Subject: Reception and training robot, first series

Hello,

We are a young company that puts robots into company receptions and training rooms. Our first sites are waiting, so we need units in users' hands soon, and we expect to change details after the first months. Please design a wheeled humanoid service robot with a head, two arms and five-fingered hands. We plan 60 a year.

It greets people, turns and nods its head, shows lessons on a chest touch screen and drives to mapped places at 0.6 m/s or more. It should raise a hand above shoulder height and out to the side, and hold a leaflet or badge of 0.2 kg in any of these poses. It must run for 8 hours between charges.

It should stand 1.4 to 1.8 m tall, within 600 x 600 mm on the floor, and weigh no more than 65 kg so that two people can load it into a van. The middle of the screen belongs between 1.0 and 1.35 m. Floors are level and indoors, dry, at 5 to 35 °C.

People will lean on it. Our yardstick is a sideways push of a fifth of its own weight at shoulder height without going over. The moving head must not trap a finger against the neck. A stop button within reach of a standing adult must cut all drives. We want smooth covers and no visible cables. Our technician must be able to change the battery and reach the fuses with hand tools, without taking the body apart.

It has to use our existing dock: two contacts 100 mm apart, 120 mm above the floor, with an infra-red beacon midway. Each needs a target at least 20 mm across. The dock gives 4 A for a 24 V class battery.

Our builder has machining, sheet metal, welding, casting, moulding, composites, printing in plastic and metal, painting and board assembly within reach, and buys standard drives and electronics.

Regards,
Head of Product

---

**What the brief asks of the structure**

I plan for 55 kg, or 540 N. The worst loads are a push at the shoulder, 1,250 mm up, and an arm held straight out with 0.2 kg. At 60 a year, with changes expected, I avoid hard tooling except where a piece is too big to print or must be see-through.

**1. Standing up when power is cut: two driven wheels and six castors**

A base that balances on two wheels is smaller, but it falls when the stop button cuts the drives. So two 140 mm hub motors sit 380 mm apart, and a ring of six castors carries most of the weight.

Tipping decides where the castors go. The nearest side of their ring is 167 mm from the middle, and a castor's 15 mm trail can reduce that to 152 mm. The robot then goes over at 540 x 0.152 / 1.25 = 66 N at most. The yardstick is 108 N. It needs a 250 mm lever at any weight. Adding 15 mm of trail and the 35 mm that a castor sweeps uses the whole 300 mm half width of the floor limit, before any cover. I keep mass low: the chassis plate is 10 mm steel, about 12 kg, and doubles as counterweight. The shortfall remains, and people will lean on it: fixed glides outside the castors, just high enough to clear a 3 mm floor edge, must catch the robot before it goes over. They belong more than 250 mm from the middle every way, since leaning costs lever; how far, and whether the dock leaves room, has to be worked out.

**2. Keeping grip on a floor that is never quite flat**

Eight wheels fixed to one plate would leave a driven wheel hanging over a hollow. Each hub motor therefore sits in an aluminium carrier that slides upright on two 12 mm rods, 10 mm down and 8 mm up. A swinging arm would let thrust change the tyre's load; an upright slide doesn't.

The spring gives 2.5 N/mm x 30 mm = 75 N. With about 3 kg of wheel and carrier, each tyre carries about 105 N. At a friction of 0.5, both grip with 105 N. The motors can push with 2 x 5 N m / 0.07 m = 143 N, so grip is the limit.

**3. One column carries everything above the base**

Load-bearing shells would have to come off for service, and their seams would carry the push. A welded frame needs a jig and fixes every height. I use a 40 x 80 aluminium profile, 1,005 mm long, between a 4 mm steel deck and the shoulder beam. Its slots let the cover rings move up or down at assembly.

**4. Arms whose leads pass through the joints**

A lead outside a shoulder would show and snag. Each shoulder's swing servo therefore turns a hollow steel shaft in two 6804 bearings, and the leads run through it. Hardened pins stop the shaft 3.7 degrees past its range, so nobody can wind the leads up by hand.

I estimate 0.6 kg for the upper arm, 0.4 kg for the forearm and 0.25 kg for the hand. With 0.2 kg centred at the palm:

- Shoulder swing, arm level: 9.81 x (0.6 x 0.11 + 0.4 x 0.32 + 0.25 x 0.50 + 0.2 x 0.55) = 4.2 N m. The servo gives 5.0 N m continuously.
- Shoulder lift, 60 degrees out: about 3.8 N m, against 4.1.
- Elbow, forearm level: 9.81 x (0.4 x 0.09 + 0.25 x 0.27 + 0.2 x 0.32) = 1.6 N m, against 1.8.
- Shoulder bearings: about 4.6 N m over their 19 mm spacing is 240 N, small for this bearing size.

Lift and elbow servos have a horn at each end and sit in bent aluminium forks, so both cheeks carry the load. At the wrist the hand hangs in two bearings of its own, and the servo only turns it.

**5. Five fingers, one motor**

The small servo is 20 mm wide. Five side by side take 100 mm, and the palm is 75 mm wide. One servo therefore winds five braided cords on a 4 mm drum. Its 0.2 N m at 2.3 mm radius gives 87 N, or 17 N a cord. At a fingertip that is 17.4 x 4.1 / 49 = 1.5 N, less what the opening springs take. Four fingertips that press a thick object on the palm hold about 5 N at a friction of 0.5 on both sides, against 2 N of weight. Fully closed, they still stand about 25 mm off the palm: they curl round a rolled leaflet but don't clamp a flat badge. The palm needs a soft pad thicker than this gap, so that they press on it; whether a badge then holds, and a rolled leaflet still fits, has to be tested.

**6. A neck that leaves no room for a finger**

A plain collar opens and closes as the head nods. I end the neck in a ball about the nod axis and let the head's throat follow it with a 2.5 mm gap. Chin and collar could still close on a finger: they must stay 25 mm apart, the least gap for a finger in ISO 13854, however the head is turned. With the chin close above the collar, even a level head would leave only about 16 mm when turned aside, and the nape would come closer than 25 mm when it looks up and aside. So the neck is 40 mm longer than that.

The head nods 15 degrees each way, and fixed stops hold it at 18. Looking down, the heel of the head frame meets the neck fork's web; looking up, the frame's back meets a tongue on that web. At the lower stop the chin's tip, 95 mm ahead of the nod axis, sinks by 95 x sin 18 = 29 mm. That leaves at least 16 + 40 - 29 = 27 mm. The nape hangs higher and keeps more. The controller also limits both neck servos to their continuous torque.

**7. Eight hours, and a stop that keeps the computers alive**

A 25.6 V, 30 Ah lithium iron phosphate pack holds 768 Wh. Using 80% at an estimated 55 W lasts 11 hours, and the dock returns that charge in 24 Ah / 4 A = 6 hours with the robot switched off. The stop button, 1,240 mm up on the back, opens two relays in series. Wheels and servos lose power; the computers stay on.

Servo power climbs the back of the column; the network and the screen computer's 5 V lead climb the front. Each hand has its own lead, with a coupler in the forearm, so a forearm can be taken off.

**8. Covers that can change after the first units**

Most covers are sintered PA12, with no tool to alter. The skirt is nearly 700 mm tall and 485 mm across, so it is rotationally moulded in PA6. That can grow 0.8% in damp air, or 5.6 mm over its height. It hangs from its top, and its hem has 6 mm of room over the band below.

**Making, at 60 a year**

- Sintered PA12: head, chest, arm covers and hands. Walls are mostly 2 to 3 mm, and thin edges end in a land.
- Formed sheet: ABS tub and band, acrylic visor. These need draft and routed openings.
- Laser-cut sheet, bent where needed: deck, rings, brackets, forks and arm links. Inside bend radius equals thickness.
- Turned or milled: shafts, housings, carriers, posts and spools.
- Bought: servos, hub motors, castors, bearings, battery, computers, sensors, screen and fasteners.

**Assembly, from the inside out**

1. Fit castors, posts, rods and wheel carriers to the chassis plate, then battery tray and wheel driver.
2. Fit the tub. Build deck and column on the bench and lower them on.
3. Add the electronics, then band, rings and skirt from above, the hip insert from the front and the waist from above, before the shoulders block the way.
4. Fit the chest plate, the shoulders with finished arms, then neck, chest covers and head.
5. Slide the battery in from behind; close door and hatch.

For service, the battery is behind four door screws and two strap screws. The power board's fuses are behind a hatch with four screws. The servo ports' fuses are on the body controller, behind the chest's back cover, where nobody could change them without taking it off. So they are electronic, and the main switch resets them.

**Check against the brief**

- Height 1,640 mm: met.
- Floor space 510 x 520 mm over sensor pads and contacts: met. The glides will widen it, and must stay within 600 x 600 mm.
- Mass 55 kg: met on the estimate; to be weighed.
- Speed: 570 degrees a second at a 140 mm wheel is 0.7 m/s, against 0.6: met.
- Eight hours: 11 worked out; to be tested.
- Poses: 120 degrees forward and up, 60 degrees to the side: met, since both together still hold the palm about 0.13 m above the shoulder.
- 0.2 kg in the hand: to be tested. On estimated masses the arm drives hold it at the palm, with under a tenth spare at shoulder lift and elbow; a leaflet centred 80 mm further out uses up the elbow's. The arm's parts must be weighed before release; if they are heavier, or leaflets reach further out, the servo concerned must be stronger. The grip on a flat badge is missed: the closed fingers don't reach it.
- Screen middle at 1,183 mm: met.
- Push of a fifth of its weight: missed, at most 66 N against 108 N. The first castors lift earlier, at an estimated 40 N.
- Finger trap at the neck: gap met; clearance at chin and nape met, at least 27 mm worked out against 25 mm; to be tested.
- Stop button: met, but the servos have no brakes, so raised arms sink. How hard they press on a person below has to be worked out; if it is too hard, the shoulders need brakes.
- Smooth covers: met at the front; missed at the back, where screw wells show. They need push-in plugs; how their faces follow the curved skin has to be worked out.
- Hidden cables: met with the arms down. With an elbow bent to 90 degrees, the hand's lead shows in a slot under the elbow. Loose black fabric must hide it; that it can't catch in the joint has to be tested.
- Battery and power board fuses: met. Servo port fuses: met, since they are electronic and the main switch resets them.
- Dock: contact positions and 22 x 26 mm targets met; docking to be tested. The beacon's receiver sits midway, but its eye is 18 mm across against 20 mm: missed. The eye in the battery door must be widened.
- Temperature: to be tested. There is no water protection.
- 60 a year: processes suit it; not costed.
- First units soon: not shown; lead times for the skirt's mould, the forming tools and the servos have to be asked.

A 3 mm floor edge comes close to the limit of grip, so higher sills need a ramp, shallow enough for the glides. The cords creep, so the finger servo finds its open position again at each start.

The model below doesn't have the glides, the palm pad, the elbow's fabric, the plugs and the wider beacon eye yet. The glides must be built, and tried together with the nod stops, before any robot stands among people. The rest belongs in the first units too.

design.py (build123d, millimetres) builds the pieces and their assembly, and ends with product, the parts list, where each made piece names the folder of its shop programs. Its other words: bodies: what moves as one, the first standing still; joins: how the copies of a body hold; joints: a tree, each at 0 in the pose drawn; stops: copies that meet at the end of a range; couples: gears, screws, belts and cables; rolls: how it runs on the floor; springs: their two ends; cables: drawn only; order: each copy with the way it comes from, and how far; show: about six seconds of the product at work; along: threaded on before the wire is fixed; yearly: how many are made in a year; spec: the ratings, loads, sizes and flows of such a product; drives: what moves each axis; tools: tool points with their payload. Part 1 of 5:

FILE: design.py
"""Wheeled humanoid reception robot: 14 driven axes, gloss shells over a steel chassis and an aluminium column."""
import math
from functools import cache

from build123d import *


ADD, CUT, KEEP = Mode.ADD, Mode.SUBTRACT, Mode.INTERSECT
X, Y, Z = Vector(1, 0, 0), Vector(0, 1, 0), Vector(0, 0, 1)
BOTH = LEFT, RIGHT = 1, -1  # the robot faces -y; its left arm is at +x
FAR = 400


def pm(half):
    return -half, half


def grid(a, b, centre=(0, 0)):
    """The four corners of a hole pattern, a and b from its centre."""
    return [(centre[0] + i * a, centre[1] + j * b) for i in BOTH for j in BOTH]


# ================================================================ sizes
# ---------------------------------------------------------------- axes
TRACK, WHEEL_D = 380, 140  # 5.5 inch hub motors
SHOULDER_X, SHOULDER_Z = 181, 1250
ARM_X, ELBOW_Z, WRIST_Z = 207, 1020, 811
NOD_Z = 1402  # level with the chin
WRIST_POSE = {LEFT: 0, RIGHT: -8}
SWING_RANGE, TURN_RANGE, WRIST_RANGE = (-30, 120), pm(60), pm(80)

# ---------------------------------------------------------------- skin
# Rows of a sculpted body: height, half width, front, back, fullness (2 is an ellipse), and the x of its middle. Backs
HEAD_ROWS = [(1396, 20, -82, -44, 2.1), (1401, 41, -95, 0, 2.2), (1411, 54, -103, 46, 2.3), (1425, 66, -108, 68, 2.3), (1442, 78, -111, 86, 2.3),
             (1466, 89, -113, 103, 2.3), (1502, 99, -114, 115, 2.3), (1538, 103, -112, 119, 2.3), (1573, 99, -104, 113, 2.3), (1597, 89, -92, 100, 2.25),
             (1617, 69, -70, 79, 2.15), (1630, 46, -44, 54, 2.05), (1637, 25, -21, 31, 2), (1640, 6, -1, 11, 2)]
CHEST_ROWS = [(1010, 104, -98, 84, 2.4), (1060, 120, -111, 92, 2.4), (1103, 131, -119, 97, 2.5), (1147, 142, -124, 100, 2.6), (1185, 154, -122, 100, 2.7),
              (1225, 165, -112, 98, 2.8), (1262, 168, -94, 91, 2.7), (1295, 163, -69, 77, 2.5), (1312, 149, -53, 66, 2.3), (1326, 107, -40, 56, 2.1),
              (1339, 64, -27, 44, 2), (1346, 40, -16, 32, 2)]
WAIST_ROWS = [(918, 108, -96, 93, 2.2), (934, 97, -92, 86, 2.2), (950, 92, -90, 82, 2.2), (973, 91, -89, 80, 2.2), (1004, 94, -92, 79, 2.2),
              (1025, 100, -96, 81, 2.3), (1070, 113, -105, 86, 2.35)]
SKIRT_ROWS = [(210, 247, -247, 247, 2), (227, 242, -242, 242, 2), (286, 223, -223, 223, 2), (340, 203, -203, 203, 2), (393, 182, -182, 182, 2),
              (446, 162, -161, 161, 2), (498, 145, -143, 143, 2), (551, 134, -129, 131, 2.05), (603, 130, -122, 127, 2.1), (655, 131, -120, 127, 2.15),
              (706, 135, -121, 130, 2.2), (758, 139, -122, 133, 2.2), (821, 140, -121, 132, 2.2), (859, 136, -117, 125, 2.2), (885, 130, -111, 116, 2.2),
              (910, 120, -104, 105, 2.2), (936, 104, -95, 91, 2.2)]
UPPER_ARM_ROWS = [(1035, 39, -38, 38, 2, 206), (1064, 43, -42, 42, 2, 204), (1095, 45, -45, 45, 2, 203), (1132, 47, -47, 47, 2.05, 201),
                  (1173, 46, -48, 48, 2.15, 199), (1200, 48, -48, 48, 2.3, 194), (1230, 52, -48, 48, 2.4, 186), (1250, 54, -48, 48, 2.4, 181), (1272, 51, -45, 45, 2.3, 180)]
FOREARM_ROWS = [(820, 26, -26, 26, 2), (835, 28, -28, 28, 2), (858, 30, -31, 31, 2), (908, 34, -35, 35, 2), (967, 38, -38, 38, 2), (995, 38, -35, 35, 2), (1025, 36, -30, 30, 2)]
PALM_ROWS = [(680, 7, -29, 45, 3.6), (705, 14, -30, 45, 3.3), (731, 18, -30, 41, 3), (750, 21, -29, 34, 2.6), (763, 22, -27, 28, 2.1)]
WALL, THIN_WALL, SEAM, GLUE = 3, 2, 0.4, 0.1  # body shells, arm covers, gap between fixed covers, bond line
LAND = 0.8  # a sintered edge ends in a land this wide where it would run out to a feather

TUB_R, TUB_Z0, TUB_Z1, TUB_FOOT_R, TUB_CORNER = 255, 28, 172, 251, 22
BAND_Z0, BAND_Z1, BAND_CORNER, BAND_KNEE, BAND_KNEE_R = 173, 232, 5, (247.5, 210), 8  # the knee: radius, height
BAND_SLOPE = 43  # from the knee it runs in under the skirt's hem
BAND_OPENING_R, BAND_OPENING_Y = 200, -66  # under the skirt
SLOT_Z, SLOT_Y, SLOT_DRAFT = 207, -90, 10  # floor and back wall of the scanner's slot
NOTCH_TOP, NOTCH_FOOT, NOTCH_Z, NOTCH_Y, NOTCH_EDGE = 78, 56, 180, (-242, -222), 4.5  # the trapezoid recess: half widths, sill, foot and top of its ramp, radius of its edge
INLAY_T, INLAY_MARGIN = 2, 3  # the matt panel on that ramp
PAD_Z, PAD_PROUD, PAD_CORNER, PAD_SLOPE, RANGE_ANGLE = 95, 3, 6, 30, 45
DEPTH_PAD, DEPTH_PAD_DROP, DEPTH_WINDOW, DEPTH_RELIEF_D = (42, 53), 2.5, (18, 44), 2.5  # the window reaches the pad's top edge, and its lower corners are relieved
RANGE_PAD, RANGE_EYE, RANGE_EYE_PITCH = (38, 36), 8, 9
DOCK_PAD, DOCK_Z, DOCK_PITCH, DOCK_FACE = (150, 44), 120, 100, 259  # contacts and dock sensor
DOOR_W, DOOR_Z0, DOOR_CORNER, DOOR_GAP = 236, 58, 10, 0.6  # the battery slides out at the back
HATCH, HATCH_Z, HATCH_CORNER, HATCH_LAP, HATCH_T, HATCH_SCREW_ANGLE = (250, 132), 312, 12, 12, 2.5, 28  # to reach fuses, power board and navigation computer
BUTTON_D, BUTTON_ANGLE, BUTTON_L, BUTTON_WELL, BUTTON_SEAT = 19, 7, 26, (30, 6), 3  # main switch and reset button, each sunk in a well of the hatch
# The nylon skirt grows up to 0.8% in damp air. It hangs from its top; its hem laps over the band with room to sink 6, and the holes for its screws are wide.
SKIRT_Z0, SKIRT_Z1, SKIRT_WALL, SKIRT_CORNER, SKIRT_HOLE, HATCH_HOLE = 226, 924, 4, 6, 5.5, 4.2
HIP_EDGE = [(0, 854), (40, 863), (72, 888), (106, 930)]  # x, z: the dip in front of the hips, in two arcs a side
HIP_Y, HIP_RECESS = -36, 1.5
HEM_EDGE = [(0, 1056), (35, 1055), (60, 1050), (85, 1039), (108, 1024), (125, 1012)]  # x, z: the arch of the chest's front hem
WAIST_Z1, HEM_Z, CHEST_SIDE, ARM_HOLE_D = 1064, 1024, 151, 72
NECK_R, NECK_Z0, NECK_WALL, COLLAR_X, COLLAR_Y, COLLAR_LIP, COLLAR_EDGE_R = 50, 1299, 2.5, 63, 68, 4, 0.5
# The neck ends in a ball about the nod axis, and the head's throat follows it: the gap is the same at every angle, and too narrow for a finger
NECK_BALL_R, NECK_Z1, NECK_MOUTH, THROAT_GAP = 54, NOD_Z + 36, (34, 37), 2.5
HEAD_SEAM_Y = 62
VISOR_TOP, VISOR_BROW, VISOR_CHEEK, VISOR_JAW, VISOR_CHIN = 1605, (78, 1592), (81, 1510), (50, 1428), 1421
VISOR_BROW_R, VISOR_JAW_R, VISOR_LEDGE = 44, 38, 5
VISOR_RIM, HOOD_HALF, HOOD_CORNER, HOOD_EYE = 7, 47, 9, (18, 1597, 6)  # the bead round the visor; the hood round the camera, with its eye: x, z, diameter
HOOD_SIDE = [(-60, 1560), (-111, 1560, 2), (-104, 1596, 12), (-88, 1607), (-60, 1607)]  # y, z
CAMERA, CAMERA_Y, CAMERA_Z, LENS_PITCH = (84, 26, 24), -101, 1577, 34
EAR_R, EAR_AT, EAR_RIM, EAR_DOME, EAR_TILT = 45, (86, 4, 1523), 20, 26, 4
EAR_SLOTS, EAR_SLOT_PITCH, EAR_SLOT_W = 17, 4, 1.8
SCREEN, SCREEN_WINDOW, SCREEN_AT, SCREEN_TILT = (239, 148, 13), (223.5, 126), (0, -146, 1183), 10
SCREEN_PANEL, SCREEN_PAD, VESA = (235, 143, 11), (130, 100), grid(37.5, 37.5)  # 10.1 inch 1024 x 600 module, active area 222.7 x 125.3; VESA 75
BEZEL_NOTCH = (66, 36, 1)  # in its top edge: x, diameter, depth
BALL_R, BALL_Y, BALL_FULL, ARM_INSIDE = 50, 45, 2.3, 153  # shoulder ball: radius about the lift axis, half depth, fullness, its flat toward the chest
GROOVE, BALL_GROOVE_X, WRIST_GROOVE_Z = 0.8, 156, 765.5  # the fine lines that set off the shoulder's inner rim and the wrist band's lower one
SLEEVE_EDGE = [(140, 1226), (170, 1230), (195, 1242), (215, 1258), (245, 1263)]  # x, z: where the sleeve laps over the ball
SLEEVE_HEM = [(120, 1168), (197, 1183), (255, 1198)]
UPPER_ARM_HEM = [(150, 1074), (180, 1055), (204, 1047), (228, 1056), (256, 1076)]
ELBOW_R, ELBOW_HALF, ELBOW_TOP = 31.5, 18, 1043
ELBOW_DOME = [(19, 31.5), (30, 30.5), (38, 26), (44.5, 15), (47, 0)]  # x from the arm's middle, radius
ELBOW_CAP_R, ELBOW_CAP_X, YOKE_Z, YOKE_NOTCH_Z, YOKE_NOTCH_Y = 21, 33, 969, 976, -21
CUFF_EDGE = [(-34, 826), (-20, 835), (0, 840), (20, 835), (34, 826)]
WRIST_R, WRIST_TOP, WRIST_NECK, WRIST_BAND, WRIST_BAND_Z = 30.5, 825, (22.5, 28.5), (25, 30), (762, 785)
KNUCKLES = {"middle": (-1, 675), "index": (-19, 684), "ring": (17, 684), "little": (35, 695)}  # y, z
FINGER, THUMB = (6.5, 16.5, 28, 28), (8, 16.5, 29, 28)  # half thickness, width, first and last segment
THUMB_AT, THUMB_LEAN, THUMB_ROLL = (-29, -40, 722), 28, 7  # rolled about its own length, so that it closes on the index finger

# ---------------------------------------------------------------- chassis
CLEAR = {2: 2.4, 2.5: 2.9, 3: 3.4, 4: 4.5, 5: 5.5, 6: 6.6, 8: 9}  # clearance holes
PLATE_Z, PLATE_T, PLATE_R = 55, 10, 242  # thick enough to be the counterweight too
PLATE_TOP = PLATE_Z + PLATE_T
WHEEL_W, WHEEL_BAY, AXLE_D, AXLE_FLAT = 45, (164, 74), 16, 7  # the bay in the chassis plate: from x outward, half length
AXLE_Z = WHEEL_D / 2
CASTERS = [*grid(176, 110), (0, 205), (0, -180)]  # a ring of six under the tub's rim, so that the support is 152 or more from the middle every way, however the castors trail
CASTER_D, CASTER_TRAIL, CASTER_PLATE, CASTER_BAY_D = 40, 15, (50, 2.5), 72
CASTER_HOLES, CASTER_TURN = grid(19, 19), 45
TUB_SCREWS, TUB_WHEEL_BAY, TUB_BAY_CORNER = [*grid(52, 208), *grid(135, 165)], (52, 132), 8
BRACKET_LEG, BRACKET_W, BRACKET_T, BRACKET_HOLE = 40, 36, 3, 22
# Each drive wheel slides upright on two rods, under a spring: neither thrust nor braking changes its load, forward or backward.
CARRIER_X, CARRIER_W, CARRIER_SADDLE, CARRIER_KEEL, CARRIER_CORNER, DROOP, BUMP = 148, 28, 91, 22, 9, 10, 8
ROD_Y, ROD_D, ROD_THREAD, LINEAR_BEARING, SLIDE_SHOULDER = 50, 12, 18, (21, 57), (14, 3)  # LM12LUU; the shoulder under it: bore, height
SLIDE_Z = (PLATE_TOP + DROOP, PLATE_TOP + DROOP + SLIDE_SHOULDER[1] + LINEAR_BEARING[1])  # the carrier's two ears, which meet the chassis plate at full droop
AXLE_CLAMP, AXLE_SCREW_PITCH, AXLE_THREAD, KEEL_Z = (46, 8), 32, 14, AXLE_Z - AXLE_FLAT + 0.5  # a plate bears on the axle's flat from below
KEEL_BAY = (100, 40)  # in the chassis plate, for the carrier's keel and the hub motor's lead
SPRING_D, SPRING_WIRE, SPRING_COILS, SPRING_L, SPRING_FREE, SPRING_POCKET = 18, 2, 16, 70, 100, 4  # 75 N, which loads each tyre with 105 N
SPRING_Z, SPRING_SEAT_D = CARRIER_SADDLE - SPRING_POCKET, SPRING_D + 0.6
POSTS, POST_D, POST_L, POST_THREAD = grid(102, 70), 20, 110, 20
DECK_Z, DECK_T, DECK_R, DECK_FRONT = PLATE_TOP + POST_L, 4, 232, -205
DECK_TOP = DECK_Z + DECK_T
GUIDE_D, GUIDE_THREAD, GUIDE_HEAD_D, GUIDE_HEAD_L = 11, 14, 20, DECK_Z - SPRING_Z - SPRING_L
GUIDE_L = DECK_Z - SPRING_Z - BUMP  # its tip is the bump stop
DECK_WAYS, DECK_WAY_D = [(0, 178), (-120, -120), (120, -120)], 44
BAND_SCREWS = [(s * x, y) for s in BOTH for x, y in ((207, -50), (80, 198))]
BATTERY, BATTERY_Y, TRAY_T, TRAY_LIP = (170, 240, 95), 25, 1.5, 22
CLAMP_W, CLAMP_FOOT, CLAMP_LIP, CLAMP_GAP, CLAMP_SCREWS = 50, 147, 28, 2, [(x, -137) for x in pm(14)]
STRAP_T, STRAP_Z, STRAP_H, STRAP_X = 2, 118, 28, 88  # the strap behind the battery
FOAM_T = CLAMP_GAP + 1  # the pad is squeezed by a third
DOOR_POST, DOOR_POST_T, DOOR_POST_X, DOOR_POST_Y = (24, 34, 100), 4, 104, 203  # width, foot, height
DOOR_POST_FEET, DOOR_SCREW_Z = (-14, -27), (20, 90)
# Boxed units: length, width, height, and the holes in their foot. Each lead has a socket of its own: its mouth, its place along the unit and its distance from the edge.
USB, RJ45, XT60, MOTOR, TWO_PIN, THREE_PIN, FOUR_PIN, EIGHT_PIN, PORT_DEPTH = (13, 6), (12, 10), (16, 9), (22, 12), (8, 8), (12, 7), (10, 5), (14, 8), 4
WHEEL_DRIVER, WHEEL_DRIVER_AT, WHEEL_DRIVER_HOLES = (124, 84, 31), (0, -166), grid(69, 25)
WHEEL_DRIVER_PORTS = {"right": (MOTOR, -42, 12), "CAN": (THREE_PIN, -12, 12), "power": (XT60, 12, 12), "left": (MOTOR, 42, 12)}
NAVIGATOR, NAVIGATOR_AT, NAVIGATOR_HOLES = (100, 90, 35), (-97, 108), grid(57, 32)
NAVIGATOR_PORTS = {"depth": (USB, -36, 9), "CAN": (THREE_PIN, -12, 9), "power": (TWO_PIN, 12, 9), "scanner": (USB, 36, 9),
                   "hub": (USB, -36, 27), "battery": (FOUR_PIN, -12, 27), "status": (EIGHT_PIN, 12, 27), "network": (RJ45, 36, 27)}
SENSOR_HUB, SENSOR_HUB_AT, SENSOR_HUB_HOLES = (104, 36, 24), (-178, 0), [(x, 0) for x in pm(58)]
SENSOR_HUB_PORTS = {name: (USB[::-1], 12 * k - 42, SENSOR_HUB[1] / 2) for k, name in enumerate(("range 2", "range 1", "spare 1", "spare 2", "range 4", "dock", "range 3", "host"))}
CONVERTER, CONVERTER_HOLES = (50, 74, 32), [(-32, 0), (32, 0)]
CONVERTER_PORTS = {k: (TWO_PIN, 16 * k, 10) for k in (-1, 0, 1)}
CONVERTER_AT = {12: (95, -22), 5: (-95, -22)}
BATTERY_PORT = (62, 85)  # x and height of the gauge's socket in the battery's back
SCANNER_AT, SCANNER_D, SCANNER_HEAD_D, SCANNER_H, SCANNER_HOLES = (0, -165), 70, 60, (28, 51), grid(34, 30)
SCANNER_WAY_D, UNIT_FOOT, UNIT_LEG = SCANNER_HEAD_D + 6, 2, 6
POWER_BOARD, POWER_BOARD_AT, POWER_BOARD_HOLES = (140, 80), (100, 102), [*grid(65, 35), (-12, 35), (-12, -35)]
POWER_PLUGS = {"battery": (-62, -12), "switch in": (-52, 24), "switch out": (-36, 24), "charge": (-48, -31), "logic": (-26, -31), "stop": (1, 34), "reset": (14, 34), "status": (30, 34),
               "wheels": (58, 8), "24 V servos": (54, -30), "converter": (41, -31)}
BOARD_T, BOARD_CORNER, BOARD_HOLE, STANDOFF_D, STANDOFF_L = 1.6, 3, 3.2, 4.2, 14

# ---------------------------------------------------------------- column and torso
COLUMN_W, COLUMN_D, COLUMN_SLOT_X, COLUMN_LIP, COLUMN_CORE, COLUMN_THREAD = 80, 40, 20, 3.5, 6.8, 20  # 40 x 80 profile, slot 8
COLUMN_SLOT = [(4.1, 21), (4.1, 16.5), (10, 16.5), (10, 13), (4.8, 7.8)]  # half of a slot, from the middle of its cell
COLUMN_VOID = [(7.5, 17), (7.5, 11), (12.5, 5)]
RING_T, RING_WAY = 4, (86, 70)
LOWER_RING_Z, LOWER_RING_R, LOWER_RING_RIM, RING_TRIM = 389, 175, 20, 2.6
UPPER_RING_Z, UPPER_RING = SKIRT_Z1 - SKIRT_WALL - RING_T, (98, 84)
WAIST_WAY, WAIST_SCREWS = (144, -2 * HIP_Y), [*grid(45, 52), (79, -24), (-79, -24)]
WAIST_WAY_CORNER, WAIST_WAY_OPEN = 10, 20
TIE_Z, RISER_Y = (520, 690, 860), COLUMN_D / 2 + 7
CHEST_PLATE, CHEST_PLATE_Z, CHEST_PLATE_T, SHEET = (224, 108), 1124, 4, 3
CHEST_PLATE_Y = -COLUMN_D / 2
FRONT_SCREWS, BACK_SCREWS, CHEST_BOSS_D = grid(102, 44, (0, CHEST_PLATE_Z)), grid(102, 26, (0, CHEST_PLATE_Z)), 14
COMPUTER, COMPUTER_HOLES = (130, 84, 26), grid(72, 26)
COMPUTER_PORTS = {"network": (RJ45, -48, 10), "power": (TWO_PIN, -24, 10), "screen": (USB, 0, 10), "head": (USB, 24, 10), "controller": (USB, 48, 10)}
CONTROLLER, CONTROLLER_AT, CONTROLLER_HOLES = (48, 96), (68, CHEST_PLATE_Z), grid(20, 44)
CONTROLLER_PLUGS = {"left swing": (-15.5, 35), "left arm": (-15.5, 24), "turn": (-15.5, 13), "right swing": (15.5, 35), "right arm": (15.5, 24), "nod": (15.5, 13),
                    "left hand": (-19.5, -15), "right hand": (-19.5, -29), "fan": (8, -41), "host": (15, -32), "12 V": (-6, -41), "24 V": (0, 42)}
STOP_Z, STOP_Y, STOP_HOLE = 1240, 100, 22.3  # 22 mm panel hole, IEC 60947-5-1
FAN, FAN_Y, FAN_Z, FAN_HOLES = (50, 10), 86, 1120, grid(20, 20)
BEAM_Z, BEAM_T, BEAM_X, BEAM_HALF, BEAM_END_R = 1184, 4, 126, 78, 34
BRIDGE_Z, BRIDGE_X, BRIDGE_Y, BRIDGE_SCREWS, COLLAR_SCREW_X = 1290, 50, 50, grid(34, 69), 42
BEAM_WAYS, BEAM_WAY_D = [(75, 42), (-75, 42)], 26

# ---------------------------------------------------------------- swing and neck-turn drive, along z from its wall
BEARING_BIG, BEARING_SMALL = (20, 32, 7), (15, 24, 5)  # 6804 and 6802
TIGHT, SLIDING, LEAD_IN = 0.01, 0.02, 0.1  # k5 journals and H7 seats; a shaft is thinner where a bearing only passes
FLOAT, SPACER_PLAY = 0.1, 0.1  # a housing's land is shorter than the spacer between the inner rings, so that no pressing force crosses the balls
HOUSING_D, HOUSING_Z, HOUSING_FLANGE, HOUSING_LAND_D, HOUSING_SCREWS = 40, (-14, 12), (62, 9), 29, grid(18, 18)
SHAFT_FACE, SHAFT_FLANGE, SHAFT_SHOULDER_D, SHAFT_END, SHAFT_BORE, SHAFT_SCREWS = 20, (43, 6), 23, -47.5, 10, grid(12, 12)
SHAFT_WINDOW, SHAFT_WINDOW_Z, SHAFT_SET_Z, SHAFT_WAY_D = (18, 12), -26, -41.5, 14  # window and way pass the leads with their plugs
SHAFT_WAY_Z = SHAFT_WINDOW_Z - SHAFT_WINDOW[0] / 2
SHAFT_WAIST = (HOUSING_Z[0] + BEARING_BIG[2], HOUSING_Z[1] - BEARING_BIG[2])  # between the bearings
SHAFT_SPACER = (SHAFT_SHOULDER_D, BEARING_BIG[0] + SPACER_PLAY, SHAFT_WAIST[1] - SHAFT_WAIST[0])
KEY_W, KEY_PROUD, KEYWAY_DEPTH, KEY_L = 3, 1.2, 1.4, 11  # DIN 6885
CLIP_BIG, CLIP_SMALL = (19, 1.2, 1.3, 23.6), (14.3, 1, 1.1, 17.8)  # DIN 471: groove, thickness, groove width, outside
# End stops, which keep the leads from winding up: a pin in the rim of the shaft's flange meets two in the housing. Shoulders and neck each have their own holes.
SHAFT_PIN, SHAFT_PIN_DEPTH, SHAFT_PIN_Z, SHAFT_PIN_TURNS = (4, 18), 10, SHAFT_FACE - SHAFT_FLANGE[1] / 2, {"swing": 22.5, "turn": 180}
HOUSING_PIN, HOUSING_PIN_R, HOUSING_PIN_BEYOND, PIN_TIGHT = (6, 18), 25.5, 15, 0.02  # degrees beyond each end of the range; the holes are reamed under size
SHAFT_PIN_WAYS = {use: X.rotate(Axis.Z, turn) for use, turn in SHAFT_PIN_TURNS.items()}
SHAFT_PIN_MOUTHS = {use: out * SHAFT_FLANGE[0] / 2 + Z * SHAFT_PIN_Z for use, out in SHAFT_PIN_WAYS.items()}
HOUSING_PIN_SPOTS = {use: [SHAFT_PIN_WAYS[use].rotate(Axis.Z, end + beyond) * HOUSING_PIN_R for end, beyond in zip(ends, pm(HOUSING_PIN_BEYOND))]
                     for use, ends in (("swing", SWING_RANGE), ("turn", TURN_RANGE))}
DRIVE_SPACER, SERVO_PLATE, SERVO_FACE_SCREWS = 45, (50, 6), grid(10.5, 10.5)
SERVO_FACE = -BEAM_T - DRIVE_SPACER - SERVO_PLATE[1]
# Servo cases: width, length ahead of the axis, length behind it, height. Outputs: shaft diameter, flat if it has one, length; or horn diameter, screw, pitch.
SWING_SERVO, TURN_SERVO, DRIVE_OUTPUT = (43, 20, 58, 43), (34, 17, 36, 36), (10, 19)
LIFT_SERVO, LIFT_HORN, LIFT_SIDE_HOLES = (33.5, 13.75, 44.75, 44), (26, 3, 6.5), [(y, z) for y in (-8, -36) for z in pm(8)]
ELBOW_SERVO, ELBOW_HORN, ELBOW_SIDE_HOLES = (28.5, 11.25, 35.25, 34), (20.5, 2.5, 5.5), [(y, z) for y in (-8, -30) for z in pm(6)]
SMALL_SERVO, SMALL_OUTPUT, SMALL_HOLES = (20, 9.5, 24.5, 23), (6, 2.5, 11), [(x, y) for x in pm(7.3) for y in (6.8, -21.8)]
HORN_PROUD, HORN_T, HORN_LEAD_IN = 2, 7, 0.5

# ---------------------------------------------------------------- arm links, hand and head frame
FORK_PLAY, SLIP = 0.15, 0.8  # a side in a bent fork, for the brake's scatter: its screws spring the cheeks in; of a sintered cover on its link
FORK_X, FORK_H, FORK_Y = BEAM_X + SHAFT_FACE, 36, LIFT_SERVO[3] / 2 + HORN_PROUD + FORK_PLAY
BALL_SCREWS, BALL_SLOT, BALL_SLOT_R = [(162, SHOULDER_Z + s * 9) for s in BOTH], 29.5, 39.5
LINK_X, LINK_Y, LINK_EDGE, LINK_Z = SHOULDER_X + LIFT_SERVO[0] / 2, ELBOW_SERVO[0] / 2 + FORK_PLAY, 221, (1062, 1246)
LINK_NECK = (210, 1206)  # x, z: from here up its flanges are lower, to pass inside the shoulder ball
LINK_SCREW_X, SLEEVE_SCREW_Z, UPPER_ARM_SCREW_Z = ARM_X + ELBOW_SIDE_HOLES[1][1], 1192, (1160, 1076)
HORN_X, LUG_R = ELBOW_SERVO[3] / 2 + HORN_PROUD + FORK_PLAY, 12
FOREARM_WEB_Y, FOREARM_WEB_Z, FOREARM_SCREW_Z, YOKE_SCREW_Z, YOKE_WAY = 16.5, (905, 986), (955, 915), 979, (26, 16)
COUPLER, COUPLER_Z, COUPLER_LUGS, COUPLER_SCREWS = (12, 7, 14), 935, (27, 8, 2), [(x, 0) for x in pm(10)]  # the hand's lead plugs in here, from the forearm's open top
# The hand hangs in two bearings, and the servo only turns it. Its wires leave the hollow spindle above them and swing in the housing's open front.
WRIST_SERVO_Z, WRIST_BEARING_Z, WRIST_LAND_D, WRIST_WAY_D, WRIST_WINDOW_Z, WRIST_WINDOW_Y = 895, (831, 850), 21.5, 24.6, (858, 878), 3
WRIST_HOUSING_D, WRIST_HOUSING_Z, WRIST_SCREW_X, WRIST_THREAD, CUFF_SCREW_Z, BRACE_SCREW_Z = 38, (829, WRIST_SERVO_Z - SHEET), 15.5, 8, 834, 868
SPINDLE_FLANGE, SPINDLE_SHOULDER_D, SPINDLE_TOP, SPINDLE_SCREWS, SPINDLE_WAY_D, SPINDLE_WAY_Z = (32, 3.5), 17.5, WRIST_SERVO_Z - 4, grid(8, 8), 10, 873
SPINDLE_SET_Z, SPINDLE_WINDOW_Z, SPINDLE_WINDOW_D, ACCESS_D = SPINDLE_TOP - 4.5, 867, 9, 8
WRIST_CLIP_Z, KEY_WAY = WRIST_BEARING_Z[1] + BEARING_SMALL[2], (-Y).rotate(Axis.Z, WRIST_POSE[RIGHT] / 2)
SPINDLE_WAIST = (WRIST_BEARING_Z[0] + BEARING_SMALL[2], WRIST_BEARING_Z[1])  # between the bearings
WRIST_SPACER = (SPINDLE_SHOULDER_D, BEARING_SMALL[0] + SPACER_PLAY, SPINDLE_WAIST[1] - SPINDLE_WAIST[0])
# The wrist's end stop: a lug on the front of the ball runs in a rebate under the cuff, which ends a few degrees past the range.
WRIST_LUG_R, WRIST_LUG_H, WRIST_LUG_ARC, WRIST_LUG_PLAY, WRIST_OVERRUN = (19.8, 23), 4.5, 26, 0.6, 4
PALM_SPIGOT, PALM_SPIGOT_Z, PALM_SCREW_Z, PALM_FLOOR = (22, 27), 778, 771, 708
# A thin drum gives the tendons their force: 0.2 N m pulls 17 N in each of the five, and presses each fingertip on with 1.5 N. The drum's far end runs in a saddle of the palm.
GRIP_Y, GRIP_Z, GRIP_PLATE, GRIP_SHAFT_L = -8, 803, 5, 5.3
SPOOL_GAP, SPOOL_HUB, SPOOL_DRUM, SPOOL_RIM, SPOOL_PIN = 1, (14, 6.5), (4, 10.5), (9, 12), (3, 15)  # from the servo's face; diameter and end of each step
SPOOL_BORE_L, SPOOL_SET_Z, SPOOL_EYE, SADDLE_W, SADDLE_PLAY = 5, 2.5, (1, 3), 10, 0.25  # eye: diameter, radius from the axis
TENDON_D, TENDON_EYE, TENDON_EYE_D = 0.6, (-3, -17.5, 757), 6
TIP_PAD, TIP_PAD_SUNK, TIP_PAD_Z = (8, 1.5), 1, 14.5  # rubber discs on the inside of the fingertips, so far beyond the knuckle's edge
PIN_D, PIN_L, PIN_KNURL, TONGUE_W, KNUCKLE_PLAY, SLIT_W, TENDON_HOLE = 2, 16, (2.08, 3), 8.8, 0.3, 3.6, 1.6
COIL_D, COIL_WIRE, COIL_L, COIL_LEG = 4.2, 0.45, 3.1, 11
HOOK_BARB, HOOK_TURNS = 0.6, (45, 135, 225, 315)
ELBOW_BORE, ELBOW_CATCH_X, ELBOW_HOOK, EAR_BORE, EAR_HOOK = 36, 27.5, (8, 1.3), 82, (16, 2.4)  # hooks: width, thickness
NECK_FORK_Z, NECK_WEB_Y, NECK_WEB_Z, NECK_SCREW_Z, NECK_FOOT_X = BRIDGE_Z + SHAFT_FACE, 26, (1326, 1396), (1337, 1390), 7
FRAME_Y, FRAME_T = ELBOW_SERVO[0] / 2, 5
# Fixed nod stops: looking down, the head frame's heel meets the neck fork's web; looking up, the frame's back meets a tongue on that web.
NOD_STOP, FRAME_BACK = 18, FRAME_Y + FRAME_T
NOD_SIN, NOD_COS = math.sin(math.radians(NOD_STOP)), math.cos(math.radians(NOD_STOP))
NOD_HEEL, NOD_TONGUE = (NECK_WEB_Y - FRAME_BACK * NOD_COS) / NOD_SIN, (NECK_WEB_Y * NOD_COS - FRAME_BACK) / NOD_SIN  # how far below and above the nod axis they end
FRAME_HALF, FRAME_Z, FRAME_SCREWS = 38, (NOD_Z - NOD_HEEL, 1492, 1534), grid(28, 11, (0, 1514))
BULKHEAD_T, CARRIER_SCREWS = 4, grid(22, 16, (0, 1561))
HEAD_SCREWS = [(s * x, z) for s in BOTH for x, z in ((76, 1490), (72, 1585))]
FACE_R, FACE_AXIS_Y, FACE_T, FACE_TOP, FACE_MARGIN = 85, -13, 2, 1559, 13
HEAD_HUB, HEAD_HUB_Z, HEAD_HUB_HOLES, HEAD_HUB_BOSS, MICROPHONE_WAY_Z = (28, 28, 10), 1561, [(0, 18), (0, -18)], 9, 1602
HEAD_HUB_PORTS = {"host": ((8.4, 5.4), -5, -9), "face": ((7, 4), 6, -9), "camera": ((8, 4), 0, 2), "microphones": ((8, 4), 0, 10), LEFT: ((4, 6), 9, 0), RIGHT: ((4, 6), -9, 0)}
SPEAKER, MICROPHONES, MICROPHONES_AT = (50, 45, 16), (60, 12, 4), (0, 30, 1626)


# ================================================================ modelling helpers
def eased(rows, count):
    """Rows at even steps, on curves that pass through the given ones without overshoot."""
    rows = [(*r, 0)[:6] for r in rows]
    steps = [math.hypot(b[0] - a[0], max(abs(v - u) for u, v in zip(a[1:4], b[1:4]))) for a, b in zip(rows, rows[1:])]
    rates = [[(v - u) / h for u, v in zip(a, b)] for a, b, h in zip(rows, rows[1:], steps)]
    slopes = [rates[0], *([2 * p * q / (p + q) if p * q > 0 else 0 for p, q in zip(a, b)] for a, b in zip(rates, rates[1:])), rates[-1]]
    out = []
    for i in range(count):
        s, k = i * sum(steps) / (count - 1), 0
        while k < len(steps) - 1 and s > steps[k]:
            s, k = s - steps[k], k + 1
        t, h = s / steps[k], steps[k]
        out.append([(1 + 2 * t) * (1 - t) ** 2 * a + t * (1 - t) ** 2 * h * p + t * t * (3 - 2 * t) * b + t * t * (t - 1) * h * q
                    for a, b, p, q in zip(rows[k], rows[k + 1], slopes[k], slopes[k + 1])])
    return out


def inset(rows, wall):
    """The rows moved in by wall, square to the surface."""
    out = []
    for k, (z, half, front, back, full, x) in enumerate(rows):
        a, b = rows[max(k - 1, 0)], rows[min(k + 1, len(rows) - 1)]
        leans = [way * (b[i] - a[i]) / (b[0] - a[0]) for i, way in ((1, 1), (2, -1), (3, 1))]
        rise = wall * math.sin(math.atan(sum(leans) / 3))
        side, fore, aft = [wall * math.hypot(1, lean) - rise * lean for lean in leans]
        out.append((z + rise, half - side, front + fore, back - aft, full, x))
    return out


def section(z, half, front, back, full, x):
    """One level of a sculpted body: eight cubic arcs that run into each other."""
    def spot(turn):
        c, s = math.sin(turn), math.cos(turn)
        r = (abs(c) ** full + abs(s) ** full) ** (-1 / full)
        return Vector(x + half * r * c, (front + back) / 2 + (back - front) / 2 * r * s, z)
    turns = [(k + 0.5) * math.pi / 4 for k in range(9)]
    handle = [(spot(t + 0.01) - spot(t - 0.01)) * 50 * 4 / 3 * math.tan(math.pi / 16) for t in turns]
    return Wire([Edge.make_bezier(spot(a), spot(a) + p, spot(b) - q, spot(b)) for a, b, p, q in zip(turns, turns[1:], handle, handle[1:])])


def body(rows, wall=0, count=26):
    """A smooth solid through rows; with wall, the room inside it."""
    levels = eased(rows, count)
    return Solid.make_loft([section(*r) for r in (inset(levels, wall) if wall else levels)])


def block(xs, ys, zs):
    (x0, x1), (y0, y1), (z0, z1) = sorted(xs), sorted(ys), sorted(zs)
    return Solid.make_box(x1 - x0, y1 - y0, z1 - z0, Plane((x0, y0, z0)))


def above(z):
    return block(pm(FAR), pm(FAR), (z, z + 3 * FAR))


def below(z):
    return block(pm(FAR), pm(FAR), (z - 3 * FAR, z))


def rod(start, way, d, length):
    return Solid.make_cylinder(d / 2, length, Plane(Vector(start), z_dir=way))


def drill(spots, way, d, depth):
    """Holes from each spot into the piece that is being built."""
    add([rod(spot, way, d, depth) for spot in spots], mode=CUT)


def level(spots, z, centre=(0, 0)):
    """Spots (x, y) at a height."""
    return [(centre[0] + x, centre[1] + y, z) for x, y in spots]


def upright(spots, y, centre=(0, 0)):
    """Spots (x, z) at a depth."""
    return [(centre[0] + x, y, centre[1] + z) for x, z in spots]


def at(origin, way=Z, x_dir=None):
    """The place whose z points along way."""
    return Plane(Vector(origin), x_dir=x_dir, z_dir=way).location


def front(y):
    """A sketch plane with x and z, at that y."""
    return Plane.XZ.offset(-y)


def across(half_edge):
    """An edge given for x >= 0, from its left end to its right."""
    return [(-x, z) for x, z in half_edge[:0:-1]] + half_edge


def beyond(edge, z_far, y0=-FAR, y1=FAR, shift=0):
    """What lies between a smooth edge (x, z), raised by shift, and the level z_far, from y0 to y1."""
    edge = [(x, z + shift) for x, z in edge]
    with BuildPart() as part:
        with BuildSketch(front(y0)):
            with BuildLine():
                Spline(*edge)
                Polyline(edge[-1], (edge[-1][0], z_far), (edge[0][0], z_far), edge[0])
            make_face()
        extrude(amount=y1 - y0, dir=Y)
    return part.part


def turned(profile):
    """A solid of revolution about z from (diameter, z) corners."""
    with BuildPart() as part:
        with BuildSketch(Plane.XZ):
            Polygon(*[(d / 2, z) for d, z in profile], align=None)
        revolve(axis=Axis.Z)
    return part.part


def slab(place, size, corner, z0, z1):
    """A rounded rectangle about the z of a place, from z0 to z1."""
    with BuildPart() as part:
        with BuildSketch(Plane(place).offset(z0)):
            RectangleRounded(size[0], size[1], corner)
        extrude(amount=z1 - z0)
    return part.part


def oval(a, b, z0, z1):
    with BuildPart() as part:
        with BuildSketch(Plane.XY.offset(z0)):
            Ellipse(a, b)
        extrude(amount=z1 - z0)
    return part.part


def rounded(corners):
    """A face from corners (x, y) or (x, y, radius)."""
    face = Face(Wire.make_polygon([c[:2] for c in corners]))
    for x, y, radius in [c for c in corners if len(c) > 2]:
        face = face.fillet_2d(radius, [face.vertices().sort_by_distance((x, y, 0))[0]])
    return face if face.normal_at().Z > 0 else -face


def folded(middle, t):
    """The section of a strip t thick along a middle line with square bends; the inside radius is t."""
    points = [Vector(p) for p in middle]
    lefts = [Z.cross(b - a).normalized() for a, b in zip(points, points[1:])]
    sides = []
    for side in BOTH:
        line = [tuple(points[0] + lefts[0] * side * t / 2)[:2]]
        for p, a, b in zip(points[1:], lefts, lefts[1:]):
            line.append((*tuple(p + (a + b) * side * t / 2)[:2], t if a.cross(b).Z * side > 0 else 2 * t))
        sides.append([*line, tuple(points[-1] + lefts[-1] * side * t / 2)[:2]])
    return rounded(sides[0] + sides[1][::-1])


def bend(corner, u, v, run, t=SHEET):
    """The bend between two legs that leave their inner corner along u and v, and reach along run; the inside radius is t."""
    centre = Vector(corner) + (u + v) * t
    cut = Face(Wire.make_polygon([centre - u * t, centre - u * 2 * t, centre - u * 2 * t + run, centre - u * t + run]))
    return Solid.revolve(cut, 90, Axis(centre, u.cross(v)))


def snap_hooks(bore, size, root, catch):
    """Hooks that hang down from root, pass a bore about z and catch under its edge; their backs slope at 45 degrees, and let go."""
    (width, t), d, barb = size, bore - 0.6, bore + 2 * HOOK_BARB
    ring = turned([(d - 2 * t, root), (d, root), (d, catch + 0.25), (barb, catch - HOOK_BARB - 0.05), (barb, catch - 1.2), (d, catch - 3.4), (d - 2 * t, catch - 3.4)])
    return [ring & Rot(0, 0, turn) * block((0, bore), pm(width / 2), (catch - 4, root)) for turn in HOOK_TURNS]


def mirrored(piece):
    with BuildPart() as part:
        add(piece)
        mirror(about=Plane.YZ, mode=Mode.REPLACE)
    return part.part


# ================================================================ base shells
def tub_body(inside=0):
    with BuildPart() as part:
        with BuildSketch(Plane.XZ):
            add(rounded([(0, TUB_Z0 + inside), (TUB_FOOT_R - inside, TUB_Z0 + inside, TUB_CORNER - inside), (TUB_R - inside, TUB_Z1), (0, TUB_Z1)]))
        revolve(axis=Axis.Z)
    return part.part


def tub_wall(angle, z):
    """The place on the tub's outside, angle from the front, with z pointing out and y up."""
    return Rot(0, 0, angle) * at((0, -TUB_R, z), -Y, X)


DEPTH_AT, DOCK_AT = tub_wall(0, PAD_Z), tub_wall(180, DOCK_Z)
RANGE_AT = [tub_wall(s * angle, PAD_Z) for angle in (RANGE_ANGLE, 180 - RANGE_ANGLE) for s in BOTH]
DEPTH_BAY, DEPTH_BAY_CORNER, RANGE_HOLE, RANGE_SENSOR = (DEPTH_WINDOW[0] + 6, DEPTH_WINDOW[1] + 4), 3.5, 24, (22, 18)
DOCK_HOLES = [(x * DOCK_PITCH / 2, 0) for x in (-1, 0, 1)]


DOOR_AT, DOOR_H = at((0, 0, TUB_Z1), Y, X), 2 * (TUB_Z1 - DOOR_Z0)  # its outline reaches as far above the rim as below
DOOR_SCREWS = [(s * DOOR_POST_X, PLATE_TOP + z) for s in BOTH for z in DOOR_SCREW_Z]


def doorway(gap=0):
    return slab(DOOR_AT, (DOOR_W + 2 * gap, DOOR_H + 2 * gap), DOOR_CORNER + gap, DOOR_POST_Y, FAR)


@cache
def make_tub():
    with BuildPart() as part:
        add(tub_body())
        add(tub_body(WALL), mode=CUT)
        drill(level(CASTERS, 0), Z, CASTER_BAY_D, PLATE_Z)
        add([slab(Pos(s * TRACK / 2, 0), TUB_WHEEL_BAY, TUB_BAY_CORNER, 0, PLATE_Z) for s in BOTH], mode=CUT)
        drill(level(TUB_SCREWS, 0), Z, CLEAR[5], PLATE_Z)
        add(slab(DEPTH_AT, DEPTH_BAY, DEPTH_BAY_CORNER, -10, 5), mode=CUT)
        add([p * rod((0, 0, 5), -Z, RANGE_HOLE, 15) for p in RANGE_AT], mode=CUT)
        add(doorway(DOOR_GAP), mode=CUT)
    return part.part


def band_body(inside=0, foot=0):
    """The band as a solid, moved in by inside and drawn on below its rim by foot."""
    (knee_r, knee_z), slope, draft = BAND_KNEE, math.radians(BAND_SLOPE), math.radians(SLOT_DRAFT)
    lean = math.atan2(TUB_R - knee_r, knee_z - BAND_Z0)
    radius = lambda z, angle=lean: knee_r - (z - knee_z) * math.tan(angle) - inside / math.cos(angle)
    wall_y = lambda z: SLOT_Y + (z - SLOT_Z) * math.tan(draft) + inside / math.cos(draft)
    low, floor, top = BAND_Z0 - foot, SLOT_Z - inside, BAND_Z1 - inside
    knee = knee_z - inside * math.sin((lean + slope) / 2) / math.cos((slope - lean) / 2)
    with BuildPart() as part:
        with BuildSketch(Plane.XZ):
            add(rounded([(0, low), (radius(low), low), (radius(knee), knee, BAND_KNEE_R - inside), (radius(top, slope), top, BAND_CORNER - inside), (0, top)]))
        revolve(axis=Axis.Z)
        with BuildSketch(Plane.YZ):
            add(rounded([(-FAR, floor), (wall_y(floor), floor, 2 + inside), (wall_y(top + 0.1), top + 0.1, BAND_KNEE_R - inside), (SLOT_Y + 30, top + 0.1),
                         (SLOT_Y + 30, top + 9), (-FAR, top + 9)]))
        extrude(amount=FAR, both=True, mode=CUT)
        add(notch(inside), mode=CUT)
        near = part.edges().filter_by(lambda e: e.center().Y < NOTCH_Y[1] + 5 and e.length < 3 * NOTCH_TOP)
        fillet(near.filter_by(GeomType.LINE).sort_by(SortBy.LENGTH)[-1], NOTCH_EDGE + 2 - inside)
        near = part.edges().filter_by(lambda e: e.center().Y < NOTCH_Y[1] and e.length < 3 * NOTCH_FOOT)
        fillet(near.filter_by(lambda e: math.hypot(e.center().X, e.center().Y) > radius(e.center().Z) - 0.1), NOTCH_EDGE - inside)
    return part.part


RAMP = Vector(0, NOTCH_Y[1] - NOTCH_Y[0], SLOT_Z - NOTCH_Z)
RAMP_AT = at((0, NOTCH_Y[0], NOTCH_Z), X.cross(RAMP), X)  # z outward, y up the ramp


def notch(grow):
    """The trapezoid recess under the scanner: a sill and a ramp between two sloping cheeks."""
    flare = (NOTCH_TOP - NOTCH_FOOT) / RAMP.Z
    foot, low = NOTCH_FOOT + grow * (math.hypot(1, flare) - flare), NOTCH_Z - grow
    with BuildPart() as part:
        with BuildSketch(front(-FAR)):
            add(rounded([(-foot, low, 3 + grow), (foot, low, 3 + grow), (foot + 40 * flare, low + 40), (-foot - 40 * flare, low + 40)]))
        extrude(amount=FAR, dir=Y)
        split(bisect_by=Plane(RAMP_AT).offset(-grow))
    return part.part


@cache
def make_band_inlay():
    with BuildPart() as part:
        with BuildSketch():
            Polygon((-NOTCH_FOOT, 0), (NOTCH_FOOT, 0), (NOTCH_TOP, RAMP.length), (-NOTCH_TOP, RAMP.length), align=None)
            offset(amount=-INLAY_MARGIN)
            fillet(vertices(), 1.5)
        extrude(amount=INLAY_T)
    return part.part


def band_opening():
    with BuildSketch() as opening:
        Circle(BAND_OPENING_R)
        with Locations((0, BAND_OPENING_Y)):
            Rectangle(2 * FAR, FAR, align=(Align.CENTER, Align.MAX), mode=CUT)
        fillet(opening.vertices().group_by(Axis.Y)[0], 20)
    return opening.sketch


@cache
def make_band():
    with BuildPart() as part:
        add(band_body())
        add(band_body(WALL), mode=CUT)
        extrude(Pos(0, 0, SLOT_Z) * band_opening(), amount=30, mode=CUT)
        drill(level([SCANNER_AT], BAND_Z1), -Z, SCANNER_WAY_D, 30)
        drill(level(BAND_SCREWS, BAND_Z1), -Z, CLEAR[4], 2 * WALL)
    return part.part


def pad(place, size, drop=0):
    """A pad with sloping, rounded edges that lies on the tub, in the coordinates of its place."""
    with BuildPart() as part:
        with BuildSketch(Plane.XY.offset(PAD_PROUD - 2)):
            with Locations((0, -drop)):
                RectangleRounded(*size, PAD_CORNER)
        extrude(amount=-8, taper=-PAD_SLOPE)
        fillet(part.edges().group_by(Axis.Z)[-1], 2)
        add(place.inverse() * tub_body(-GLUE), mode=CUT)
    return part.part


@cache
def make_depth_pad():
    with BuildPart() as part:
        add(pad(DEPTH_AT, DEPTH_PAD, DEPTH_PAD_DROP))
        add(slab(Location(), DEPTH_WINDOW, 1, -20, 5), mode=CUT)
        drill([(x, -DEPTH_WINDOW[1] / 2, 5) for x in pm(DEPTH_WINDOW[0] / 2)], -Z, DEPTH_RELIEF_D, 20)
        add(slab(Location(), (DEPTH_BAY[0] - 1, DEPTH_BAY[1] - 1), 3, -20, -1), mode=CUT)
    return part.part

@cache
def make_range_pad():
    with BuildPart() as part:
        add(pad(RANGE_AT[0], RANGE_PAD))
        drill([(s * RANGE_EYE_PITCH / 2, 0, 5) for s in BOTH], -Z, RANGE_EYE, 20)
        add(block(pm(RANGE_EYE_PITCH / 2), pm(RANGE_EYE / 4), (-20, 5)), mode=CUT)
        drill([(0, 0, -1)], -Z, RANGE_SENSOR[0] + 2 * GLUE, 20)
    return part.part


DOCK_TOP, DOCK_BOSS, DOCK_BOSS_D, DOCK_EYE, DOOR_SEAT = DOCK_FACE - TUB_R, 18, 32, (18, 2), 6
# A contact's flats key it in the door, and its neck reaches through the door's boss: washer, nut, lug, spring washer and second nut tighten on metal only, to 3 N m on the brass stud.
CONTACT_HEAD, CONTACT_FLATS, CONTACT_SUNK, CONTACT_NECK_D, CONTACT_STUD, CONTACT_L = (26, 6), 22, 3, 12, 6, 32
CONTACT_NECK, CONTACT_RELIEF, CONTACT_PLAY = DOCK_BOSS - CONTACT_SUNK, (4.6, 1.5), 0.4
CONTACT_WASHER, CONTACT_SPRING, LUG_RING, LUG_BARREL = (18, 6.4, 1.6), (14, 6.4, 1.9), (11, 6.5, 0.8), (4.5, 9, 16)  # barrel: diameter, from and to
CONTACTS = [DOCK_AT * Pos(p) for p in level(DOCK_HOLES[::2], DOCK_TOP - CONTACT_SUNK)]


@cache
def make_battery_door():
    with BuildPart() as boss:
        add(slab(DOCK_AT, DOCK_PAD, PAD_CORNER, -20, DOCK_TOP))
        fillet(boss.edges().group_by(Axis.Y)[-1], 2)
    with BuildPart() as part:
        add([tub_body() & doorway(), boss.part])
        add(tub_body(WALL).cut(*[rod(p, Y, 13, 50) for p in upright(DOOR_SCREWS, DOOR_POST_Y)]), mode=CUT)
        add([DOCK_AT * rod((x, y, DOCK_TOP - 1), -Z, DOCK_BOSS_D, DOCK_BOSS - 1) for x, y in DOCK_HOLES])
        add([DOCK_AT * rod((x, y, DOCK_TOP), -Z, CONTACT_NECK_D + CONTACT_PLAY if x else DOCK_EYE[0], DOCK_BOSS) for x, y in DOCK_HOLES], mode=CUT)
        pocket = rod((0, 0, 0), Z, CONTACT_HEAD[0] + CONTACT_PLAY, CONTACT_SUNK) & block(pm(FAR), pm((CONTACT_FLATS + CONTACT_PLAY) / 2), (0, CONTACT_SUNK))
        add([p * pocket for p in CONTACTS], mode=CUT)
        add(DOCK_AT * rod((0, 0, DOCK_TOP - DOCK_EYE[1]), -Z, RANGE_SENSOR[0] + 2 * GLUE, DOCK_BOSS), mode=CUT)  # the dock sensor lies behind the face
        drill(upright(DOOR_SCREWS, DOOR_POST_Y), Y, CLEAR[4], DOOR_SEAT)
        drill(upright(DOOR_SCREWS, DOOR_POST_Y + DOOR_SEAT), Y, 8, 50)
    return part.part


@cache
def make_charge_contact():
    (d, t), (relief_d, relief_w), neck, stud = CONTACT_HEAD, CONTACT_RELIEF, -CONTACT_NECK, CONTACT_STUD
    with BuildPart() as part:
        add(turned([(0, t), (d - 2, t), (d, t - 1), (d, 0), (CONTACT_NECK_D, 0), (CONTACT_NECK_D, neck), (relief_d, neck), (relief_d, neck - relief_w), (stud, neck - relief_w),
                    (stud, 0.6 - CONTACT_L), (stud - 1.2, -CONTACT_L), (0, -CONTACT_L)]))
        add(block(pm(d), pm(CONTACT_FLATS / 2), (-CONTACT_L, t)), mode=KEEP)
    return part.part


# ================================================================ chassis
COLUMN_FEET = grid(COLUMN_SLOT_X, COLUMN_D / 2 + BRACKET_HOLE)
COLUMN_CORES = [(s * COLUMN_SLOT_X, 0) for s in BOTH]
GUIDES, RODS = [(s * CARRIER_X, 0) for s in BOTH], grid(CARRIER_X, ROD_Y)
CASTER_PLACES = [Pos(c) * Rot(0, 0, CASTER_TURN) for c in CASTERS]
CASTER_SCREWS = [tuple((p * Pos(hole)).position)[:2] for p in CASTER_PLACES for hole in CASTER_HOLES]
AXLE_SCREWS = [(0, y) for y in pm(AXLE_SCREW_PITCH / 2)]
DOOR_POST_SCREWS = [(s * DOOR_POST_X, DOOR_POST_Y + y) for s in BOTH for y in DOOR_POST_FEET]


@cache
def make_chassis_plate():
    with BuildPart() as part:
        with BuildSketch():
            Circle(PLATE_R)
            for x, half in (WHEEL_BAY, KEEL_BAY):
                with Locations(*[(s * (x + 100), 0) for s in BOTH]):
                    RectangleRounded(200, 2 * half, 6, mode=CUT)
        extrude(amount=PLATE_T)
        drill(level(CASTER_SCREWS + TUB_SCREWS + DOOR_POST_SCREWS, 0) + level(CLAMP_SCREWS, 0, (0, BATTERY_Y)), Z, 5, PLATE_T)
        drill(level(WHEEL_DRIVER_HOLES, 0, WHEEL_DRIVER_AT), Z, 4, PLATE_T)
        drill(level(RODS, 0), Z, CLEAR[6], PLATE_T)
        drill(level(POSTS, 0), Z, CLEAR[8], PLATE_T)
    return part.part


@cache
def make_deck():
    with BuildPart() as part:
        with BuildSketch():
            Circle(DECK_R)
            with Locations((0, DECK_FRONT)):
                Rectangle(FAR, FAR, align=(Align.CENTER, Align.MAX), mode=CUT)
            with Locations(*DECK_WAYS):
                Circle(DECK_WAY_D / 2, mode=CUT)
            with Locations(SCANNER_AT):
                Circle(SCANNER_D / 2 + 1, mode=CUT)  # the scanner comes up from below
        extrude(amount=DECK_T)
        drill(level(POSTS + COLUMN_CORES + COLUMN_FEET, 0), Z, CLEAR[8], DECK_T)
        drill(level(GUIDES + RODS, 0), Z, CLEAR[6], DECK_T)
        drill(level(BAND_SCREWS, 0) + level(NAVIGATOR_HOLES, 0, NAVIGATOR_AT) + level(SCANNER_HOLES, 0, SCANNER_AT) + level([p[::-1] for p in SENSOR_HUB_HOLES], 0, SENSOR_HUB_AT)
              + [p for spot in CONVERTER_AT.values() for p in level(CONVERTER_HOLES, 0, spot)], Z, 4, DECK_T)
        drill(level(POWER_BOARD_HOLES, 0, POWER_BOARD_AT), Z, STANDOFF_D, DECK_T)
    return part.part


def pillar(d, thread, depth):
    """Stands between chassis plate and deck, tapped at both ends."""
    return turned([(0, depth), (thread, depth), (thread, 0), (d - 1, 0), (d, 0.5), (d, POST_L - 0.5), (d - 1, POST_L), (thread, POST_L), (thread, POST_L - depth), (0, POST_L - depth)])


@cache
def make_post():
    return pillar(POST_D, 8, POST_THREAD)


@cache
def make_angle_bracket():
    """Its foot lies on z = 0 and points along +x; its back stands on x = 0."""
    t = BRACKET_T
    with BuildPart() as part:
        with BuildSketch(Plane.XZ):
            add(folded([(BRACKET_LEG, t / 2), (t / 2, t / 2), (t / 2, BRACKET_LEG)], t))
        extrude(amount=BRACKET_W / 2, both=True)
        fillet(part.edges().filter_by(Axis.Z).group_by(Axis.X)[-1] + part.edges().filter_by(Axis.X).group_by(Axis.Z)[-1], 6)
        drill([(BRACKET_HOLE, 0, 0)], Z, CLEAR[8], t)
        drill([(0, 0, BRACKET_HOLE)], X, CLEAR[8], t)
    return part.part


def carrier_outline():
    """The wheel carrier from the side (y, z): a keel round the axle, and a saddle for the spring between two ears."""
    (z0, z1), inner, outer = SLIDE_Z, ROD_Y - CARRIER_W / 2, ROD_Y + CARRIER_W / 2
    half = [(CARRIER_KEEL, KEEL_Z, 2), (inner - 2, z0, CARRIER_CORNER), (outer, z0, 2), (outer, z1, 2), (inner, z1, 2), (inner, CARRIER_SADDLE, CARRIER_CORNER)]
    return rounded(half + [(-y, z, r) for y, z, r in half[::-1]])


SLIDES = [(0, y) for y in pm(ROD_Y)]


@cache
def make_wheel_carrier():
    (d, length), (z0, z1) = LINEAR_BEARING, SLIDE_Z
    seat = d + SLIDING
    with BuildPart() as part:
        with BuildSketch(Plane.YZ):
            add(carrier_outline())
        extrude(amount=CARRIER_W / 2, both=True)
        bore = turned([(0, 0), (AXLE_D + 0.8, 0), (AXLE_D, 0.4), (AXLE_D, CARRIER_W - 0.4), (AXLE_D + 0.8, CARRIER_W), (0, CARRIER_W)])
        add(at((-CARRIER_W / 2, 0, AXLE_Z), X) * bore, mode=CUT)
        with Locations(*SLIDES):
            add(turned([(0, z0), (SLIDE_SHOULDER[0], z0), (SLIDE_SHOULDER[0], z1 - length), (seat, z1 - length), (seat, z1 - 0.5), (seat + 1, z1), (0, z1)]), mode=CUT)  # LM12LUU seats, H7
        drill([(0, 0, CARRIER_SADDLE)], -Z, SPRING_SEAT_D, SPRING_POCKET)
        drill(level(AXLE_SCREWS, KEEL_Z), Z, 6, AXLE_THREAD)
    return part.part


@cache
def make_axle_clamp():
    length, t = AXLE_CLAMP
    with BuildPart() as part:
        with BuildSketch():
            RectangleRounded(CARRIER_W - 4, length, 4)
        extrude(amount=t)
        drill(level(AXLE_SCREWS, 0), Z, CLEAR[6], t)
    return part.part


@cache
def make_guide_rod():
    return pillar(ROD_D, 6, ROD_THREAD)  # h6, as linear bearings ask


@cache
def make_spring_guide():
    """Hangs under the deck from z = 0."""
    return turned([(0, -GUIDE_THREAD), (6, -GUIDE_THREAD), (6, 0), (GUIDE_HEAD_D - 1, 0), (GUIDE_HEAD_D, -0.5), (GUIDE_HEAD_D, -GUIDE_HEAD_L), (GUIDE_D, -GUIDE_HEAD_L),
                   (GUIDE_D, 1 - GUIDE_L), (GUIDE_D - 2, -GUIDE_L), (0, -GUIDE_L)])


@cache
def make_wheel_spring():
    return tube(SPRING_D, SPRING_D - 2 * SPRING_WIRE, SPRING_L)


@cache
def make_battery_tray():
    t, lip_x = TRAY_T, (BATTERY[0] + TRAY_T) / 2 + TRAY_T
    with BuildPart() as part:
        with BuildSketch(Plane.XZ):
            add(folded([(-lip_x, TRAY_LIP), (-lip_x, t / 2), (lip_x, t / 2), (lip_x, TRAY_LIP)], t))
        extrude(amount=BATTERY[1] / 2, both=True)
        with BuildSketch():
            with Locations((0, -CLAMP_FOOT / 2)):
                RectangleRounded(CLAMP_W, CLAMP_FOOT, 4)
        extrude(amount=t)
        drill(level(CLAMP_SCREWS, 0), Z, CLEAR[5], t)
    return part.part


@cache
def make_battery_clamp():
    """Holds the battery's front end; drawn about the battery's middle."""
    t = TRAY_T
    side, top = BATTERY[1] / 2 + t, BATTERY[2] + CLAMP_GAP + t / 2
    with BuildPart() as part:
        with BuildSketch(Plane.YZ):
            add(folded([(CLAMP_LIP - side, top), (-side, top), (-side, t / 2), (-CLAMP_FOOT, t / 2)], t))
        extrude(amount=CLAMP_W / 2, both=True)
        drill(level(CLAMP_SCREWS, 0), Z, CLEAR[5], t)
    return part.part


BATTERY_BACK, BATTERY_TOP = BATTERY_Y + BATTERY[1] / 2, PLATE_TOP + TRAY_T + BATTERY[2]
STRAP_SCREWS = [(s * DOOR_POST_X, STRAP_Z) for s in BOTH]
